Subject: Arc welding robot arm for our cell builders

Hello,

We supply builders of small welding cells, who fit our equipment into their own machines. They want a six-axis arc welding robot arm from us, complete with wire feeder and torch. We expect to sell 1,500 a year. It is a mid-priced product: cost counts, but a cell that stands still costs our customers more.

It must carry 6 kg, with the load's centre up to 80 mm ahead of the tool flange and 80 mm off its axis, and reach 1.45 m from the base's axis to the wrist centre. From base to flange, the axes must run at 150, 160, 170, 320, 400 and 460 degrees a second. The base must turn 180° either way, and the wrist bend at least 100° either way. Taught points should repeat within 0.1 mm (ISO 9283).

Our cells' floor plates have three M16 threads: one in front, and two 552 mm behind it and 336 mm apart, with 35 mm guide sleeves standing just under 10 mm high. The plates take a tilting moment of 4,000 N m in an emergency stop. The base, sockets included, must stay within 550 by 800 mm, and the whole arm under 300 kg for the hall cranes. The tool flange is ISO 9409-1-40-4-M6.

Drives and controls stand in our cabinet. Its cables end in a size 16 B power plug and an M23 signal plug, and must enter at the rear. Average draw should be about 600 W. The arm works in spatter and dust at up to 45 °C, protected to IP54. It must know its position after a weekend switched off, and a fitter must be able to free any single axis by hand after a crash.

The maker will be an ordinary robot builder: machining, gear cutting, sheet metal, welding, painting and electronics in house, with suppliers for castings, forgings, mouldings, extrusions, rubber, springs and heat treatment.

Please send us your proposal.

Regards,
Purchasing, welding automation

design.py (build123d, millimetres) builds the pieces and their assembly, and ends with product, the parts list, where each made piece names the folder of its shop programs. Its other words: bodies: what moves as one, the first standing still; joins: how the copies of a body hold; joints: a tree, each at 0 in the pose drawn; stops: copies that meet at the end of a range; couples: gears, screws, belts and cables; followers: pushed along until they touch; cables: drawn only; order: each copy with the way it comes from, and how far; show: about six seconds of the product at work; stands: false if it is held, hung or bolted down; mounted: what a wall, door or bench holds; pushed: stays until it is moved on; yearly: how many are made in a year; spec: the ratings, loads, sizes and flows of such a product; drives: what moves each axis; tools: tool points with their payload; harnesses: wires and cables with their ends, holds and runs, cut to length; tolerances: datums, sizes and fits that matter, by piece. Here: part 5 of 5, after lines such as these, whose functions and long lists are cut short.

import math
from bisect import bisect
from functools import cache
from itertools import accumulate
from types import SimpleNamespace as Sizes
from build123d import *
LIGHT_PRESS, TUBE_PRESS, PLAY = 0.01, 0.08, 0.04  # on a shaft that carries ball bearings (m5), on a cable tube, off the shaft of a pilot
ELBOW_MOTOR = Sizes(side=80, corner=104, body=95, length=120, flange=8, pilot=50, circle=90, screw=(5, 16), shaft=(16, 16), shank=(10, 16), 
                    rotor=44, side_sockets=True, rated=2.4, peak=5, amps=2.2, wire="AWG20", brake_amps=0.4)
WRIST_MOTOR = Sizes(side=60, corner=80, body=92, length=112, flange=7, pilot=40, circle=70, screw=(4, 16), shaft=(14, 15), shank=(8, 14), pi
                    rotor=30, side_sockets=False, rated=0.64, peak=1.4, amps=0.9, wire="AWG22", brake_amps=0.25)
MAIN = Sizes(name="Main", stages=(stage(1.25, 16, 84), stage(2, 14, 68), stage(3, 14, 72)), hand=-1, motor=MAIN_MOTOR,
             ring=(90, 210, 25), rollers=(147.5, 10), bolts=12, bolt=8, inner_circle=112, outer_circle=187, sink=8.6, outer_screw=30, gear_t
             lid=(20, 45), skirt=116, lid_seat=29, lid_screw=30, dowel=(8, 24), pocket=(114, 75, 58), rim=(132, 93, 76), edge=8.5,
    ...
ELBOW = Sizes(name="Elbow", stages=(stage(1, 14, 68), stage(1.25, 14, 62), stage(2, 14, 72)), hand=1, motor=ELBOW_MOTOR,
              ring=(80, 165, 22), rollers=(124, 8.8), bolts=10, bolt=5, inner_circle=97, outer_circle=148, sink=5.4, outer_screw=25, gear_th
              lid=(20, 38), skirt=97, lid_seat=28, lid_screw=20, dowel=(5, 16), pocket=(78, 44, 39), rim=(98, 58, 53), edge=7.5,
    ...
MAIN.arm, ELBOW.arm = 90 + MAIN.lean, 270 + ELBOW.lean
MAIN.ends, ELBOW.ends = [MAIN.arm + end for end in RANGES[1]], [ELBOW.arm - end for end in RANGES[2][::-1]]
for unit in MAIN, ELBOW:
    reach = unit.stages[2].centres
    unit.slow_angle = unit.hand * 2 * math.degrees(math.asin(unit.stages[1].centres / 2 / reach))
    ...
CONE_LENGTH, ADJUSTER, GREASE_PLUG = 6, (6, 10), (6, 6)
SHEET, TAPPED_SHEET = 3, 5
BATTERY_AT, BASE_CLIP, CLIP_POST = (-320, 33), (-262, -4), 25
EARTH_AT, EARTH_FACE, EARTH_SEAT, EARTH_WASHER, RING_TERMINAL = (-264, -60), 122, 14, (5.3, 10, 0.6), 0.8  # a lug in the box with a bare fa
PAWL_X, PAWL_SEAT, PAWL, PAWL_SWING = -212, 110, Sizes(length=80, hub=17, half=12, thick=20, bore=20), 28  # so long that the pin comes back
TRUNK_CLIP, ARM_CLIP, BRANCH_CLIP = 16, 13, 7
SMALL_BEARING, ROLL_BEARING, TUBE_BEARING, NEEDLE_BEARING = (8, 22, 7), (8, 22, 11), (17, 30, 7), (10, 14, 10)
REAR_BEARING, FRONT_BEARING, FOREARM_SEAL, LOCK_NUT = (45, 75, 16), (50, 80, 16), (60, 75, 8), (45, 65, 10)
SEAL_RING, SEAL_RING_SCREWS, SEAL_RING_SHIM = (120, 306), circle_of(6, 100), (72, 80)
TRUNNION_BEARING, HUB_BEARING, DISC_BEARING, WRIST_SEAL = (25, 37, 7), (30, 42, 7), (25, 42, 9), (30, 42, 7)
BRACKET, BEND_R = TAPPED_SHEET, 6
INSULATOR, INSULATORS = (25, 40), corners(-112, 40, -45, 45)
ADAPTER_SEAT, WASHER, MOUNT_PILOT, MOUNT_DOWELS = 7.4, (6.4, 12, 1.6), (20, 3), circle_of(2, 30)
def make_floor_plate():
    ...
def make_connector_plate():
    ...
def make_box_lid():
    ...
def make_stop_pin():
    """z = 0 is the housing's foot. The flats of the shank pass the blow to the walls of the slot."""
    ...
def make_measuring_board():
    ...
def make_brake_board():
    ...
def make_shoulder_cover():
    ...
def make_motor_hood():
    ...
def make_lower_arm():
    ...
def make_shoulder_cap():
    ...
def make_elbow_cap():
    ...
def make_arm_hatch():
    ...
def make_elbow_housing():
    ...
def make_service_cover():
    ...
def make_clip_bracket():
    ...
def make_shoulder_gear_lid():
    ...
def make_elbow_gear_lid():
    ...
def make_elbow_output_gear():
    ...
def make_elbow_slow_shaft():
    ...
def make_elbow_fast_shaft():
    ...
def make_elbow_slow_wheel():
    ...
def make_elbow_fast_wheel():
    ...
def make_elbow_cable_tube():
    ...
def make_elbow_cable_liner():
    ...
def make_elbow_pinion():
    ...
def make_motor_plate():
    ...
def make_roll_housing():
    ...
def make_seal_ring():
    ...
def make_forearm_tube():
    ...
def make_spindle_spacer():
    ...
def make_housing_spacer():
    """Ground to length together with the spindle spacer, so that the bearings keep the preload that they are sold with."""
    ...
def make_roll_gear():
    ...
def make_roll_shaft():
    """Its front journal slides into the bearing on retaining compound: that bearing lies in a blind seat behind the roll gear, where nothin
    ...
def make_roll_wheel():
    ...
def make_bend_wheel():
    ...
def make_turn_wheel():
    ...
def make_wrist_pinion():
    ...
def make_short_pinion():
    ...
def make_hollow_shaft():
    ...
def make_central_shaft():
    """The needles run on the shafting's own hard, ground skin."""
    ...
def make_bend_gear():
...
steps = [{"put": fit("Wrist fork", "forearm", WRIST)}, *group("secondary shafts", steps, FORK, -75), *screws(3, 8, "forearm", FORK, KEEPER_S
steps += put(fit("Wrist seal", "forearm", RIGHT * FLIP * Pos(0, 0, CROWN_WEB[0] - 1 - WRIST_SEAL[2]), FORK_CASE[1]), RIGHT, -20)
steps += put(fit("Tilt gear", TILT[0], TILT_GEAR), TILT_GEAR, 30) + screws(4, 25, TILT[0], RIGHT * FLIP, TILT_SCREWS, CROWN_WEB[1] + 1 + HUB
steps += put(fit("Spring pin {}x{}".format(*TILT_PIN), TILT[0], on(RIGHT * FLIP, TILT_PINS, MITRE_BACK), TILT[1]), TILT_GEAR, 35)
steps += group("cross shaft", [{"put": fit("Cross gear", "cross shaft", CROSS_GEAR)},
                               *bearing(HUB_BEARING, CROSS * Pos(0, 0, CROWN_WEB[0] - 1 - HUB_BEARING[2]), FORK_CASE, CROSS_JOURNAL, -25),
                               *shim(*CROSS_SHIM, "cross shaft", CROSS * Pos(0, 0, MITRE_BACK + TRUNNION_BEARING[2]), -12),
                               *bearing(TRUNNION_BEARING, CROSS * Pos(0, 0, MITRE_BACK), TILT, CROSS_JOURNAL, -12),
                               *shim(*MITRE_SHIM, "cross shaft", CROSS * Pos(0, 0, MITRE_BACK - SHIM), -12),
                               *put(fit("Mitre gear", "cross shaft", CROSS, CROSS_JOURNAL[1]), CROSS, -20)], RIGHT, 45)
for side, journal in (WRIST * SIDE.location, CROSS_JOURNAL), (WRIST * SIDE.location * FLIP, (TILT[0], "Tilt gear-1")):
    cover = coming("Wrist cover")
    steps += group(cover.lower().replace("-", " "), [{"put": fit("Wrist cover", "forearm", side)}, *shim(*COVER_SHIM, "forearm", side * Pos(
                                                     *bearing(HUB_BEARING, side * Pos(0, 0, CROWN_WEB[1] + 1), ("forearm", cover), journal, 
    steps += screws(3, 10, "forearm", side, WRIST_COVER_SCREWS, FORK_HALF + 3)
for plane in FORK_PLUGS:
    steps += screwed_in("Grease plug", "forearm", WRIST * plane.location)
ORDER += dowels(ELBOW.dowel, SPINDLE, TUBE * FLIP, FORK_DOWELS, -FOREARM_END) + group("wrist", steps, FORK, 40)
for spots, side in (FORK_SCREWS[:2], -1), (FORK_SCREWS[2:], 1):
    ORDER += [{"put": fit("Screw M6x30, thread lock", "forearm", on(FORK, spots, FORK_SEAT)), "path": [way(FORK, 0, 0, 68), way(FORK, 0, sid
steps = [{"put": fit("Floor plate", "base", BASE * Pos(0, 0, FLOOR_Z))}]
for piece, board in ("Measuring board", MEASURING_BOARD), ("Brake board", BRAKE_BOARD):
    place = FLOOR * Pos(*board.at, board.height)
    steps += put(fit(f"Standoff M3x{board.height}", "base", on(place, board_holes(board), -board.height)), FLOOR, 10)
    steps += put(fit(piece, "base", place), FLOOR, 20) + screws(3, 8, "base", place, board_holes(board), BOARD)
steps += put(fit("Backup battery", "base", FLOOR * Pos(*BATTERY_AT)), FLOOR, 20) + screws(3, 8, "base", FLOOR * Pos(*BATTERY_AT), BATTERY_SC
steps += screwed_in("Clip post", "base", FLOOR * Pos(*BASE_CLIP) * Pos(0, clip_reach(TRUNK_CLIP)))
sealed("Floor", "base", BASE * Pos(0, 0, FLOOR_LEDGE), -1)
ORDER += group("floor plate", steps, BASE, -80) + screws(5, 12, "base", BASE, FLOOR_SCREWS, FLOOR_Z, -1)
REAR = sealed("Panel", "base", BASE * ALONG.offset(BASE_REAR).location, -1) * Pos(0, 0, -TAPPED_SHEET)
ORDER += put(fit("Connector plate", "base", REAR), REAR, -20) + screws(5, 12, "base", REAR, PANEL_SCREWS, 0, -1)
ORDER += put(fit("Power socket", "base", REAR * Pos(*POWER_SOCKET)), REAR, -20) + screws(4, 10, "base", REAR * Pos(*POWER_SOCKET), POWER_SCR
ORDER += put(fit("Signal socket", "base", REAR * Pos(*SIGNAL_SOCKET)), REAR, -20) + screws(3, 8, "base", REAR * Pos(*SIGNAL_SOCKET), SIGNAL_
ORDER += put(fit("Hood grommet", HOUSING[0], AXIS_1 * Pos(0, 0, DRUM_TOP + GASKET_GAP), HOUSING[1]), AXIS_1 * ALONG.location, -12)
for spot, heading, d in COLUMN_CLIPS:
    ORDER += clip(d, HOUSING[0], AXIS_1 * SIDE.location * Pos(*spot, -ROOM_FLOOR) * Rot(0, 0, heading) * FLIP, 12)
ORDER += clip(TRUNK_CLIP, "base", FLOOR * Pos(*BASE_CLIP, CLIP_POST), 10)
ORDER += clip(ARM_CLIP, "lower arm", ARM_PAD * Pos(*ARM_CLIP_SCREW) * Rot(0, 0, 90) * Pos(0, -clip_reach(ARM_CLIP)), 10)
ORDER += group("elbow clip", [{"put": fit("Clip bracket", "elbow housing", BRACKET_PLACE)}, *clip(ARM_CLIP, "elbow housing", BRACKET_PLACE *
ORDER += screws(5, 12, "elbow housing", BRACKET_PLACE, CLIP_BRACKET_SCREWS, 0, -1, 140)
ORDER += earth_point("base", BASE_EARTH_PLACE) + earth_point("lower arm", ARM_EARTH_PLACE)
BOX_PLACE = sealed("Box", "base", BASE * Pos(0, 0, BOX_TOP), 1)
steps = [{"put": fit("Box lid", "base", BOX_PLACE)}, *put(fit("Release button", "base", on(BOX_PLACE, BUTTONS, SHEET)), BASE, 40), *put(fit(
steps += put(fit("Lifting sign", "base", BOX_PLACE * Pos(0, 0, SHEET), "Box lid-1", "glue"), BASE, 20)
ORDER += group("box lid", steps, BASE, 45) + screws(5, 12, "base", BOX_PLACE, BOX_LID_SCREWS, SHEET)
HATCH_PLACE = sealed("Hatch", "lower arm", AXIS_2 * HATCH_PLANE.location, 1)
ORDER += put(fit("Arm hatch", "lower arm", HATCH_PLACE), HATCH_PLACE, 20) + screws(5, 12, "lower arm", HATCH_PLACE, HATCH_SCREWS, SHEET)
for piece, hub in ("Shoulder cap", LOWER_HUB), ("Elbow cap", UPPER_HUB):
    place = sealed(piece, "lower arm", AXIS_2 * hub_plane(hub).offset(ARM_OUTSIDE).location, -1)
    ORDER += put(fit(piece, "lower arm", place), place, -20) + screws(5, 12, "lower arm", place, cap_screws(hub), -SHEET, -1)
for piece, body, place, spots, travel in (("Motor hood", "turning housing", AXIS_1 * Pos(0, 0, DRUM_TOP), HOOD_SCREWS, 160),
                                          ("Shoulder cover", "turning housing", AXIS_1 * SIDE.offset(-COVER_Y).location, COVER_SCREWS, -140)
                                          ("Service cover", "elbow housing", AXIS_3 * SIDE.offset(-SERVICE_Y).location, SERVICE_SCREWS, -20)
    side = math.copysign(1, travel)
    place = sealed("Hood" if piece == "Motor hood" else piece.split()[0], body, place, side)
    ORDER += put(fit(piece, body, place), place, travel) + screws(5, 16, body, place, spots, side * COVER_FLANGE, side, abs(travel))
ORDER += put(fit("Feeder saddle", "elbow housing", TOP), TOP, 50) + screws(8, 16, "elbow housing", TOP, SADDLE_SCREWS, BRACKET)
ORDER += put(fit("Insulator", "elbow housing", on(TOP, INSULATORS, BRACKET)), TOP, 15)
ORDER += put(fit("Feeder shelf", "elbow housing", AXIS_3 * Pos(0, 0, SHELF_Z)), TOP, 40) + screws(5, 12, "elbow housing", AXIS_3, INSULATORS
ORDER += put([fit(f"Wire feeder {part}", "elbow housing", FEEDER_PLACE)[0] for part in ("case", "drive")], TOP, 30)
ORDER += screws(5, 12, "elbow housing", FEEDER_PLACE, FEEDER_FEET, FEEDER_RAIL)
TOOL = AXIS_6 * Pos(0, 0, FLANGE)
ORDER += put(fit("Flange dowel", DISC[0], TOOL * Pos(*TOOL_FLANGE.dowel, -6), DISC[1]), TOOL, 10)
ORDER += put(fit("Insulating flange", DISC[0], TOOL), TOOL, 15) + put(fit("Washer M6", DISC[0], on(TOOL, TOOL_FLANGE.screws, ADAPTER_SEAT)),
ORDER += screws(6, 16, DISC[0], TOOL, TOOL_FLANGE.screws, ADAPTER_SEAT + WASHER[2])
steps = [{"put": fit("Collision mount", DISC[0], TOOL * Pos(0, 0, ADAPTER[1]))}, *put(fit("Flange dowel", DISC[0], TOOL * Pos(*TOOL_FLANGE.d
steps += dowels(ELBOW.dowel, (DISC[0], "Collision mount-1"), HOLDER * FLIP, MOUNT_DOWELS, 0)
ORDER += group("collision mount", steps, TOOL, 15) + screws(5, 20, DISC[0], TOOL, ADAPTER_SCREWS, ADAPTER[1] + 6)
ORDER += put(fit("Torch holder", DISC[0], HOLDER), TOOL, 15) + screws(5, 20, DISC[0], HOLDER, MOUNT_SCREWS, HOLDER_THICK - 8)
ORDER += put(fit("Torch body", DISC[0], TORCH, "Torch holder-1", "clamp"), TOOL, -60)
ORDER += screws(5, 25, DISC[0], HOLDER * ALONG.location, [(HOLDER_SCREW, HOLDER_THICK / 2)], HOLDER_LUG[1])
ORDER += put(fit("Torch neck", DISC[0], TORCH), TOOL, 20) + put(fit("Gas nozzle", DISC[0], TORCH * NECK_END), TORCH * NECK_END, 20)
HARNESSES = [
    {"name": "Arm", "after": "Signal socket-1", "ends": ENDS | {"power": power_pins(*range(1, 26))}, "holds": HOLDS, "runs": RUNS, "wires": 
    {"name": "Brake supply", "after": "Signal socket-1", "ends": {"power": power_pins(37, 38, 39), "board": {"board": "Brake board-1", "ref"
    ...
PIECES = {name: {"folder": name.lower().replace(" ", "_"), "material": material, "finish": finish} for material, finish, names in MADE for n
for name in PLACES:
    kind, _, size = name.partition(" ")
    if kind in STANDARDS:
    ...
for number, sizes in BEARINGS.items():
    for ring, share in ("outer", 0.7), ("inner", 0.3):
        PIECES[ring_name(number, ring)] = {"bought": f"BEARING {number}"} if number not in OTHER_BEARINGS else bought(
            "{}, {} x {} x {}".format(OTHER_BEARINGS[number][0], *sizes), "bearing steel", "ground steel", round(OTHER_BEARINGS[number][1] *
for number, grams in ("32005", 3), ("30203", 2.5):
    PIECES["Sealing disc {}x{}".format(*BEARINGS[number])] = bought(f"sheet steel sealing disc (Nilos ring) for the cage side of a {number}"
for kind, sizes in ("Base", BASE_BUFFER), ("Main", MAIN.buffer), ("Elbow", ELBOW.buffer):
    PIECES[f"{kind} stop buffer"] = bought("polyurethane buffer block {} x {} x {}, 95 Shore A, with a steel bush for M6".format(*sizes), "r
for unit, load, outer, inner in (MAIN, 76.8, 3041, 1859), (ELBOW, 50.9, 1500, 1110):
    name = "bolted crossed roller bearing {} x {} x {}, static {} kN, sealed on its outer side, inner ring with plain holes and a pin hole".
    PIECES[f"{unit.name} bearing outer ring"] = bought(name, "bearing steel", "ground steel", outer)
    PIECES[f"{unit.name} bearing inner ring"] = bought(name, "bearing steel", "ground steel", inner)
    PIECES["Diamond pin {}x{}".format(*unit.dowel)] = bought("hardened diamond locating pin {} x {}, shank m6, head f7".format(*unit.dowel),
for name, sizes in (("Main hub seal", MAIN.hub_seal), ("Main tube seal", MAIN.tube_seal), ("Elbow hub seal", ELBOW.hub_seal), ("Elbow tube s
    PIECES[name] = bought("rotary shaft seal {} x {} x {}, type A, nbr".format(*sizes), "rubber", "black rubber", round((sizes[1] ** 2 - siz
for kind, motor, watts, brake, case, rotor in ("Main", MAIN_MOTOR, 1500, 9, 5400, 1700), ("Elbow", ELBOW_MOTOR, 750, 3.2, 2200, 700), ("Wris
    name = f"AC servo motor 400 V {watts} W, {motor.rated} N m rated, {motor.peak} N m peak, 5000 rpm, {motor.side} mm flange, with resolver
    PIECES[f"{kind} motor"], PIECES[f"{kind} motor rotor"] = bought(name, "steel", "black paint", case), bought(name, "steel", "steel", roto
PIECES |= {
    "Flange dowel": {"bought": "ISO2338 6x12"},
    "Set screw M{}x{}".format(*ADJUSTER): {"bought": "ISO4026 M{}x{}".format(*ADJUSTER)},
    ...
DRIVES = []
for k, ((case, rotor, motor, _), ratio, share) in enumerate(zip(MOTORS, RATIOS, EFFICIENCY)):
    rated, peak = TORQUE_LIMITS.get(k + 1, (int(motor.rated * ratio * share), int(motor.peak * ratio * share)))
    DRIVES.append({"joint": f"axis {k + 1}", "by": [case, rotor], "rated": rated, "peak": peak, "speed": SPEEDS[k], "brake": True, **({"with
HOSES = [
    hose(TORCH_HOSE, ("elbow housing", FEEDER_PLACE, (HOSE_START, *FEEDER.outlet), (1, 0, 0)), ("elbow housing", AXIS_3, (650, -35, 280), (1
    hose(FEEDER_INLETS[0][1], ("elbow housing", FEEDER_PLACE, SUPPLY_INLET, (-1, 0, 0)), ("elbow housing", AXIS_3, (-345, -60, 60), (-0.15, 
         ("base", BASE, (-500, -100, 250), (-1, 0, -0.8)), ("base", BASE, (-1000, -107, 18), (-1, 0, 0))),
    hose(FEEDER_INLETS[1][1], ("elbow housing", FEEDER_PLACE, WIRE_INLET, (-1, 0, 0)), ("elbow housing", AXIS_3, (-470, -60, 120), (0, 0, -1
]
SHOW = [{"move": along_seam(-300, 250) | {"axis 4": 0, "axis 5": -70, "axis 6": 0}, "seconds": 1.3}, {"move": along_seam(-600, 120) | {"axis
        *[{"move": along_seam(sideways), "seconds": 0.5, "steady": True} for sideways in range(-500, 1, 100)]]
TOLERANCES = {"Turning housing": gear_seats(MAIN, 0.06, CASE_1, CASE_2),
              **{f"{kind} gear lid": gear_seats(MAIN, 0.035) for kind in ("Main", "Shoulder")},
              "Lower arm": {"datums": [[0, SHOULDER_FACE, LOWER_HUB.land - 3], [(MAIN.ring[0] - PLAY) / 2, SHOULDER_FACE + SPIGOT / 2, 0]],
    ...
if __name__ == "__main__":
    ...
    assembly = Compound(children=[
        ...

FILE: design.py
        *[place * make_o_ring(80) for place in PLACES["O-ring 80x1.5"]],  # O-ring 80x1.5
        PLACES["Shoulder gear lid"][0] * make_shoulder_gear_lid(),  # Shoulder gear lid-1
        *[place * make_buffer(*MAIN.buffer) for place in PLACES["Main stop buffer"]],  # Main stop buffer
        PLACES["Stop pin"][0] * make_stop_pin(),  # Stop pin-1
        PLACES["Lower arm"][0] * make_lower_arm(),  # Lower arm-1
        PLACES["Roll housing"][0] * make_roll_housing(),  # Roll housing-1
        PLACES["Bearing 7009 outer ring"][0] * make_outer_ring(*BEARINGS["7009"]),  # Bearing 7009 outer ring-1
        PLACES["Bearing 7009 inner ring"][0] * make_inner_ring(*BEARINGS["7009"]),  # Bearing 7009 inner ring-1
        PLACES["Spindle spacer"][0] * make_spindle_spacer(),  # Spindle spacer-1
        PLACES["Bearing 7010 outer ring"][0] * make_outer_ring(*BEARINGS["7010"]),  # Bearing 7010 outer ring-1
        PLACES["Bearing 7010 inner ring"][0] * make_inner_ring(*BEARINGS["7010"]),  # Bearing 7010 inner ring-1
        PLACES["Housing spacer"][0] * make_housing_spacer(),  # Housing spacer-1
        PLACES["Shim 72x80"][0] * make_shim(*SEAL_RING_SHIM),  # Shim 72x80-1
        PLACES["Seal ring"][0] * make_seal_ring(),  # Seal ring-1
        PLACES["Forearm seal"][0] * make_seal(*FOREARM_SEAL),  # Forearm seal-1
        PLACES["Forearm tube"][0] * make_forearm_tube(),  # Forearm tube-1
        PLACES["Bearing 30.8 outer ring"][0] * make_outer_ring(*BEARINGS["30/8"]),  # Bearing 30.8 outer ring-1
        PLACES["Bearing 30.8 inner ring"][0] * make_inner_ring(*BEARINGS["30/8"]),  # Bearing 30.8 inner ring-1
        PLACES["Key 8x7x12"][0] * make_key(8, 7, 12),  # Key 8x7x12-1
        PLACES["Roll gear"][0] * make_roll_gear(),  # Roll gear-1
        PLACES["Lock nut"][0] * make_lock_nut(),  # Lock nut-1
        PLACES["Roll shaft"][0] * make_roll_shaft(),  # Roll shaft-1
        PLACES["Roll wheel"][0] * make_roll_wheel(),  # Roll wheel-1
        PLACES["Hollow shaft"][0] * make_hollow_shaft(),  # Hollow shaft-1
        *[place * make_outer_ring(*BEARINGS["6903"]) for place in PLACES["Bearing 6903 outer ring"]],  # Bearing 6903 outer ring
        *[place * make_inner_ring(*BEARINGS["6903"]) for place in PLACES["Bearing 6903 inner ring"]],  # Bearing 6903 inner ring

        PLACES["Bend gear"][0] * make_bend_gear(),  # Bend gear-1
        PLACES["Needle bearing"][0] * make_sleeve(NEEDLE_BEARING[0] + PLAY, NEEDLE_BEARING[1] + PLAY, NEEDLE_BEARING[2]),  # Needle bearing-1
        PLACES["Key 3x3x12"][0] * make_key(3, 3, 12),  # Key 3x3x12-1
        PLACES["Bend wheel"][0] * make_bend_wheel(),  # Bend wheel-1
        PLACES["Central shaft"][0] * make_central_shaft(),  # Central shaft-1
        PLACES["Turn gear"][0] * make_turn_gear(),  # Turn gear-1
        PLACES["Key 2x2x8"][0] * make_key(2, 2, 8),  # Key 2x2x8-1
        PLACES["Turn wheel"][0] * make_turn_wheel(),  # Turn wheel-1
        *[place * make_dowel(5, 16) for place in PLACES["Dowel 5x16"]],  # Dowel 5x16
        *[place * make_diamond_pin(5, 16) for place in PLACES["Diamond pin 5x16"]],  # Diamond pin 5x16
        PLACES["Motor plate"][0] * make_motor_plate(),  # Motor plate-1
        *[place * make_outer_ring(*BEARINGS["608"]) for place in PLACES["Bearing 608 outer ring"]],  # Bearing 608 outer ring
        *[place * make_inner_ring(*BEARINGS["608"]) for place in PLACES["Bearing 608 inner ring"]],  # Bearing 608 inner ring
        *[place * make_motor_case(WRIST_MOTOR) for place in PLACES["Wrist motor"]],  # Wrist motor
        *[place * make_motor_rotor(WRIST_MOTOR) for place in PLACES["Wrist motor rotor"]],  # Wrist motor rotor
        *[place * make_wrist_pinion() for place in PLACES["Wrist pinion"]],  # Wrist pinion
        *[place * make_spring_pin(3, 14) for place in PLACES["Spring pin 3x14"]],  # Spring pin 3x14
        *[place * make_o_ring(40) for place in PLACES["O-ring 40x1.5"]],  # O-ring 40x1.5
        PLACES["Short pinion"][0] * make_short_pinion(),  # Short pinion-1
        PLACES["Elbow housing"][0] * make_elbow_housing(),  # Elbow housing-1
        PLACES["Elbow cable tube"][0] * make_elbow_cable_tube(),  # Elbow cable tube-1
        PLACES["Elbow gear lid"][0] * make_elbow_gear_lid(),  # Elbow gear lid-1
        PLACES["Elbow cable liner"][0] * make_elbow_cable_liner(),  # Elbow cable liner-1
        *[place * make_outer_ring(*BEARINGS["6201"]) for place in PLACES["Bearing 6201 outer ring"]],  # Bearing 6201 outer ring
        *[place * make_inner_ring(*BEARINGS["6201"]) for place in PLACES["Bearing 6201 inner ring"]],  # Bearing 6201 inner ring
        PLACES["Elbow fast shaft"][0] * make_elbow_fast_shaft(),  # Elbow fast shaft-1
        PLACES["Key 4x4x8"][0] * make_key(4, 4, 8),  # Key 4x4x8-1
        PLACES["Elbow fast wheel"][0] * make_elbow_fast_wheel(),  # Elbow fast wheel-1
        PLACES["Shim 27x32"][0] * make_shim(27, 32),  # Shim 27x32-1
        *[place * make_outer_ring(*BEARINGS["30202"]) for place in PLACES["Bearing 30202 outer ring"]],  # Bearing 30202 outer ring
        *[place * make_inner_ring(*BEARINGS["30202"]) for place in PLACES["Bearing 30202 inner ring"]],  # Bearing 30202 inner ring
        PLACES["Elbow slow shaft"][0] * make_elbow_slow_shaft(),  # Elbow slow shaft-1
        PLACES["Elbow slow wheel"][0] * make_elbow_slow_wheel(),  # Elbow slow wheel-1
        PLACES["Shim 30x35"][0] * make_shim(30, 35),  # Shim 30x35-1
        PLACES["Elbow hub seal"][0] * make_seal(*ELBOW.hub_seal),  # Elbow hub seal-1
        PLACES["Elbow bearing outer ring"][0] * make_roller_outer_ring(ELBOW),  # Elbow bearing outer ring-1
        PLACES["Elbow bearing inner ring"][0] * make_roller_inner_ring(ELBOW),  # Elbow bearing inner ring-1
        PLACES["Elbow output gear"][0] * make_elbow_output_gear(),  # Elbow output gear-1
        PLACES["Spring pin 8x40"][0] * make_spring_pin(8, 40),  # Spring pin 8x40-1
        PLACES["Elbow tube seal"][0] * make_seal(*ELBOW.tube_seal),  # Elbow tube seal-1
        *[place * make_buffer(*ELBOW.buffer) for place in PLACES["Elbow stop buffer"]],  # Elbow stop buffer
        PLACES["Elbow motor"][0] * make_motor_case(ELBOW_MOTOR),  # Elbow motor-1
        PLACES["Elbow motor rotor"][0] * make_motor_rotor(ELBOW_MOTOR),  # Elbow motor rotor-1
        PLACES["Elbow pinion"][0] * make_elbow_pinion(),  # Elbow pinion-1
        PLACES["O-ring 50x1.5"][0] * make_o_ring(50),  # O-ring 50x1.5-1
        PLACES["Clip bracket"][0] * make_clip_bracket(),  # Clip bracket-1
        PLACES["Tilt housing"][0] * make_tilt_housing(),  # Tilt housing-1
        *[place * make_mitre_gear() for place in PLACES["Mitre gear"]],  # Mitre gear
        *[place * make_shim(14, 27) for place in PLACES["Shim 14x27"]],  # Shim 14x27
        PLACES["Bearing 71805 outer ring"][0] * make_outer_ring(*BEARINGS["71805"]),  # Bearing 71805 outer ring-1
        PLACES["Bearing 71805 inner ring"][0] * make_inner_ring(*BEARINGS["71805"]),  # Bearing 71805 inner ring-1
        PLACES["Disc spacer"][0] * make_disc_spacer(),  # Disc spacer-1
        PLACES["Outer spacer"][0] * make_outer_spacer(),  # Outer spacer-1
        PLACES["Bearing 71905 outer ring"][0] * make_outer_ring(*BEARINGS["71905"]),  # Bearing 71905 outer ring-1
        PLACES["Bearing 71905 inner ring"][0] * make_inner_ring(*BEARINGS["71905"]),  # Bearing 71905 inner ring-1
        *[place * make_shim(38, 42) for place in PLACES["Shim 38x42"]],  # Shim 38x42
        PLACES["Circlip"][0] * make_circlip(),  # Circlip-1
        *[place * make_set_screw(*GREASE_PLUG) for place in PLACES["Grease plug"]],  # Grease plug
        *[place * make_seal(*WRIST_SEAL) for place in PLACES["Wrist seal"]],  # Wrist seal
        PLACES["Tool disc"][0] * make_tool_disc(),  # Tool disc-1
        PLACES["Wrist fork"][0] * make_wrist_fork(),  # Wrist fork-1
        *[place * make_secondary_shaft() for place in PLACES["Secondary shaft"]],  # Secondary shaft
        *[place * make_shim(12, 15) for place in PLACES["Shim 12x15"]],  # Shim 12x15
        *[place * make_outer_ring(*BEARINGS["5901"]) for place in PLACES["Bearing 5901 outer ring"]],  # Bearing 5901 outer ring
        *[place * make_inner_ring(*BEARINGS["5901"]) for place in PLACES["Bearing 5901 inner ring"]],  # Bearing 5901 inner ring
        *[place * make_pinion_spacer() for place in PLACES["Pinion spacer"]],  # Pinion spacer
        *[place * make_outer_ring(*BEARINGS["6901"]) for place in PLACES["Bearing 6901 outer ring"]],  # Bearing 6901 outer ring
        *[place * make_inner_ring(*BEARINGS["6901"]) for place in PLACES["Bearing 6901 inner ring"]],  # Bearing 6901 inner ring
        PLACES["Bearing keeper"][0] * make_bearing_keeper(),  # Bearing keeper-1
        *[place * make_secondary_wheel() for place in PLACES["Secondary wheel"]],  # Secondary wheel
        PLACES["Tilt gear"][0] * make_tilt_gear(),  # Tilt gear-1
        *[place * make_spring_pin(6, 16) for place in PLACES["Spring pin 6x16"]],  # Spring pin 6x16
        PLACES["Cross gear"][0] * make_cross_gear(),  # Cross gear-1
        *[place * make_outer_ring(*BEARINGS["6806"]) for place in PLACES["Bearing 6806 outer ring"]],  # Bearing 6806 outer ring
        *[place * make_inner_ring(*BEARINGS["6806"]) for place in PLACES["Bearing 6806 inner ring"]],  # Bearing 6806 inner ring
        PLACES["Shim 25x28"][0] * make_shim(25, 28),  # Shim 25x28-1
        PLACES["Bearing 6805 outer ring"][0] * make_outer_ring(*BEARINGS["6805"]),  # Bearing 6805 outer ring-1
        PLACES["Bearing 6805 inner ring"][0] * make_inner_ring(*BEARINGS["6805"]),  # Bearing 6805 inner ring-1
        *[place * make_wrist_cover() for place in PLACES["Wrist cover"]],  # Wrist cover
        PLACES["Floor plate"][0] * make_floor_plate(),  # Floor plate-1
        *[place * make_standoff(3, 12, 5) for place in PLACES["Standoff M3x12"]],  # Standoff M3x12
        PLACES["Measuring board"][0] * make_measuring_board(),  # Measuring board-1
        *[place * make_standoff(3, 40, 5) for place in PLACES["Standoff M3x40"]],  # Standoff M3x40
        PLACES["Brake board"][0] * make_brake_board(),  # Brake board-1
        PLACES["Backup battery"][0] * make_battery(),  # Backup battery-1
        PLACES["Clip post"][0] * make_standoff(5, CLIP_POST, TAPPED_SHEET),  # Clip post-1
        PLACES["Floor gasket"][0] * make_floor_gasket(),  # Floor gasket-1
        PLACES["Panel gasket"][0] * make_panel_gasket(),  # Panel gasket-1
        PLACES["Connector plate"][0] * make_connector_plate(),  # Connector plate-1
        PLACES["Power socket"][0] * make_power_socket(),  # Power socket-1
        PLACES["Signal socket"][0] * make_signal_socket(),  # Signal socket-1
        PLACES["Hood grommet"][0] * make_hood_grommet(),  # Hood grommet-1
        *[place * make_clip(TRUNK_CLIP) for place in PLACES["Harness clip 16"]],  # Harness clip 16
        *[place * make_clip(ARM_CLIP) for place in PLACES["Harness clip 13"]],  # Harness clip 13
        PLACES["Harness clip 7"][0] * make_clip(BRANCH_CLIP),  # Harness clip 7-1
        *[place * make_sleeve(*EARTH_WASHER) for place in PLACES["Toothed washer"]],  # Toothed washer
        PLACES["Box gasket"][0] * make_box_gasket(),  # Box gasket-1
        PLACES["Box lid"][0] * make_box_lid(),  # Box lid-1
        *[place * make_release_button() for place in PLACES["Release button"]],  # Release button
        *[place * make_button_nut() for place in PLACES["Button nut"]],  # Button nut
        PLACES["Lifting sign"][0] * make_lifting_sign(),  # Lifting sign-1
        PLACES["Hatch gasket"][0] * make_hatch_gasket(),  # Hatch gasket-1
        PLACES["Arm hatch"][0] * make_arm_hatch(),  # Arm hatch-1
        PLACES["Shoulder cap gasket"][0] * make_shoulder_cap_gasket(),  # Shoulder cap gasket-1
        PLACES["Shoulder cap"][0] * make_shoulder_cap(),  # Shoulder cap-1
        PLACES["Elbow cap gasket"][0] * make_elbow_cap_gasket(),  # Elbow cap gasket-1
        PLACES["Elbow cap"][0] * make_elbow_cap(),  # Elbow cap-1
        PLACES["Hood gasket"][0] * make_hood_gasket(),  # Hood gasket-1
        PLACES["Motor hood"][0] * make_motor_hood(),  # Motor hood-1
        PLACES["Shoulder gasket"][0] * make_shoulder_gasket(),  # Shoulder gasket-1
        PLACES["Shoulder cover"][0] * make_shoulder_cover(),  # Shoulder cover-1
        PLACES["Service gasket"][0] * make_service_gasket(),  # Service gasket-1
        PLACES["Service cover"][0] * make_service_cover(),  # Service cover-1
        PLACES["Feeder saddle"][0] * make_feeder_saddle(),  # Feeder saddle-1
        *[place * make_standoff(5, INSULATOR[1], BRACKET, INSULATOR[0]) for place in PLACES["Insulator"]],  # Insulator
        PLACES["Feeder shelf"][0] * make_feeder_shelf(),  # Feeder shelf-1
        PLACES["Wire feeder case"][0] * make_feeder_case(),  # Wire feeder case-1
        PLACES["Wire feeder drive"][0] * make_feeder_drive(),  # Wire feeder drive-1
        *[place * make_dowel(6, 12) for place in PLACES["Flange dowel"]],  # Flange dowel
        PLACES["Insulating flange"][0] * make_insulating_flange(),  # Insulating flange-1
        *[place * make_sleeve(*WASHER) for place in PLACES["Washer M6"]],  # Washer M6
        PLACES["Collision mount"][0] * make_collision_mount(),  # Collision mount-1
        PLACES["Torch holder"][0] * make_torch_holder(),  # Torch holder-1
        PLACES["Torch body"][0] * make_torch_body(),  # Torch body-1
        PLACES["Torch neck"][0] * make_torch_neck(),  # Torch neck-1
        PLACES["Gas nozzle"][0] * make_gas_nozzle(),  # Gas nozzle-1
        *[place * make_screw(3, 8) for place in PLACES["Screw M3x8, thread lock"]],  # Screw M3x8, thread lock
        *[place * make_screw(3, 8) for place in PLACES["Screw M3x8, nylon patch"]],  # Screw M3x8, nylon patch
        *[place * make_screw(3, 10) for place in PLACES["Screw M3x10, thread lock"]],  # Screw M3x10, thread lock
        *[place * make_screw(4, 10) for place in PLACES["Screw M4x10, thread lock"]],  # Screw M4x10, thread lock
        *[place * make_screw(4, 16) for place in PLACES["Screw M4x16, thread lock"]],  # Screw M4x16, thread lock
        *[place * make_screw(4, 25) for place in PLACES["Screw M4x25, thread lock"]],  # Screw M4x25, thread lock
        *[place * make_screw(5, 10) for place in PLACES["Screw M5x10, thread lock"]],  # Screw M5x10, thread lock
        *[place * make_screw(5, 10) for place in PLACES["Screw M5x10, dry"]],  # Screw M5x10, dry
        *[place * make_screw(5, 12) for place in PLACES["Screw M5x12, thread lock"]],  # Screw M5x12, thread lock
        *[place * make_screw(5, 16) for place in PLACES["Screw M5x16, thread lock"]],  # Screw M5x16, thread lock
        *[place * make_screw(5, 20) for place in PLACES["Screw M5x20, thread lock"]],  # Screw M5x20, thread lock
        *[place * make_screw(5, 25) for place in PLACES["Screw M5x25, thread lock"]],  # Screw M5x25, thread lock
        *[place * make_screw(5, 50) for place in PLACES["Screw M5x50, thread lock"]],  # Screw M5x50, thread lock
        *[place * make_screw(5, 80) for place in PLACES["Screw M5x80, thread lock"]],  # Screw M5x80, thread lock
        *[place * make_screw(6, 16) for place in PLACES["Screw M6x16, thread lock"]],  # Screw M6x16, thread lock
        *[place * make_screw(6, 20) for place in PLACES["Screw M6x20, thread lock"]],  # Screw M6x20, thread lock
        PLACES["Screw M6x25, thread lock"][0] * make_screw(6, 25),  # Screw M6x25, thread lock-1
        *[place * make_screw(6, 30) for place in PLACES["Screw M6x30, thread lock"]],  # Screw M6x30, thread lock
        *[place * make_screw(8, 16) for place in PLACES["Screw M8x16, thread lock"]],  # Screw M8x16, thread lock
        *[place * make_screw(8, 30) for place in PLACES["Screw M8x30, thread lock"]],  # Screw M8x30, thread lock
        *[place * make_screw(8, 60) for place in PLACES["Screw M8x60, thread lock"]],  # Screw M8x60, thread lock
        *[place * make_screw(8, 70) for place in PLACES["Screw M8x70, thread lock"]],  # Screw M8x70, thread lock
    ])

product = {
    "name": "Six-axis arc welding robot arm",
    "yearly": 1500,
    "pieces": PIECES,
    "bodies": BODIES,

    # Bearings, seals, round dowels, spring pins and the grommet are drawn at their nominal sizes, and are tight by their tolerances or their own oversize
    # Wheels that are fitted on the bench are shrunk on, hot against cold
    # The machined faces of lids, motor plate, seal ring, fork and wrist covers close on anaerobic sealant, which is not drawn
    # Gear cases 1 to 3 are filled with oil; the upper bearings of case 1 and the drives of axes 4 to 6 run in grease; neither is drawn
    "joins": JOINS,
    "joints": JOINTS,
    # Motors 5 and 6 also follow axis 4, and the cross shaft axis 5; a couple names only its own axis
    "couples": COUPLES,
    "followers": [{"joint": "stop pawl", "between": ["Stop pawl-1", "Stop pin-1"], "pushed": True}],
    # Buffers stand a little beyond both ends of axes 1 to 3; axes 4 to 6 are limited by the controller alone.
    "stops": [{"joint": "stop pawl", "at": side * PAWL_SWING, "between": ["Stop pawl-1", f"Base stop buffer-{k}"]} for k, side in ((1, 1), (2, -1))],
    "drives": DRIVES,
    "tools": [{"on": "Tool disc-1", "at": point(TOOL, 0, 0, 0), "payload_kg": 6}],
    "harnesses": HARNESSES,
    # Drives, contactors and the two-channel stop circuit stand in the controller's cabinet; a stop takes the power off the drives and the brakes.
    # Power socket, pins 1-24: U, V, W and earth of motors 1-6, up to 400 V; 4.2 A (10 peak) for 1 and 2, 2.2 A (5) for 3, 0.9 A (2) for 4-6; harness Arm.
    # Power socket, pins 37-39: 24 V 2.4 A from the brake contactor, 0 V, and 24 V for the release buttons, given only while the windings of motors 2 and 3 are shorted; Brake board J1, then J2 and harness Arm to each brake.
    # Release buttons on the box lid: Brake board J3 and harness Buttons; each frees its own brake while it is held.
    # Earth: the socket's leading contact and harness Earth to the base; pin 25 and harness Arm to the lower arm; the other castings through their motors.
    # Crash switch of the torch mount: harness Crash switch to the torch, then two control cores of the torch hose and the supply hose to the controller's stop circuit.
    # Signal socket: 24 V 0.2 A and RS-422 to Measuring board J7, which makes 5 V and 3.3 V; J1-J6 and harness Arm to each resolver and thermistor; battery 3.6 V on J8.
    # The screens end on the Measuring board's plated holes, and reach the base through its standoffs and the floor plate.
    "cables": HOSES,
    "order": ORDER,
    "tolerances": TOLERANCES,
    "stands": False,
    "mounted": ["Base-1"],  # by the foundation's three M16
    "show": SHOW,
    "spec": {"grams": 260000, "ip": 54, "ambient": 45, "watts": 600, "mates": [["Tool disc-1", "PCD 40"]]},
}
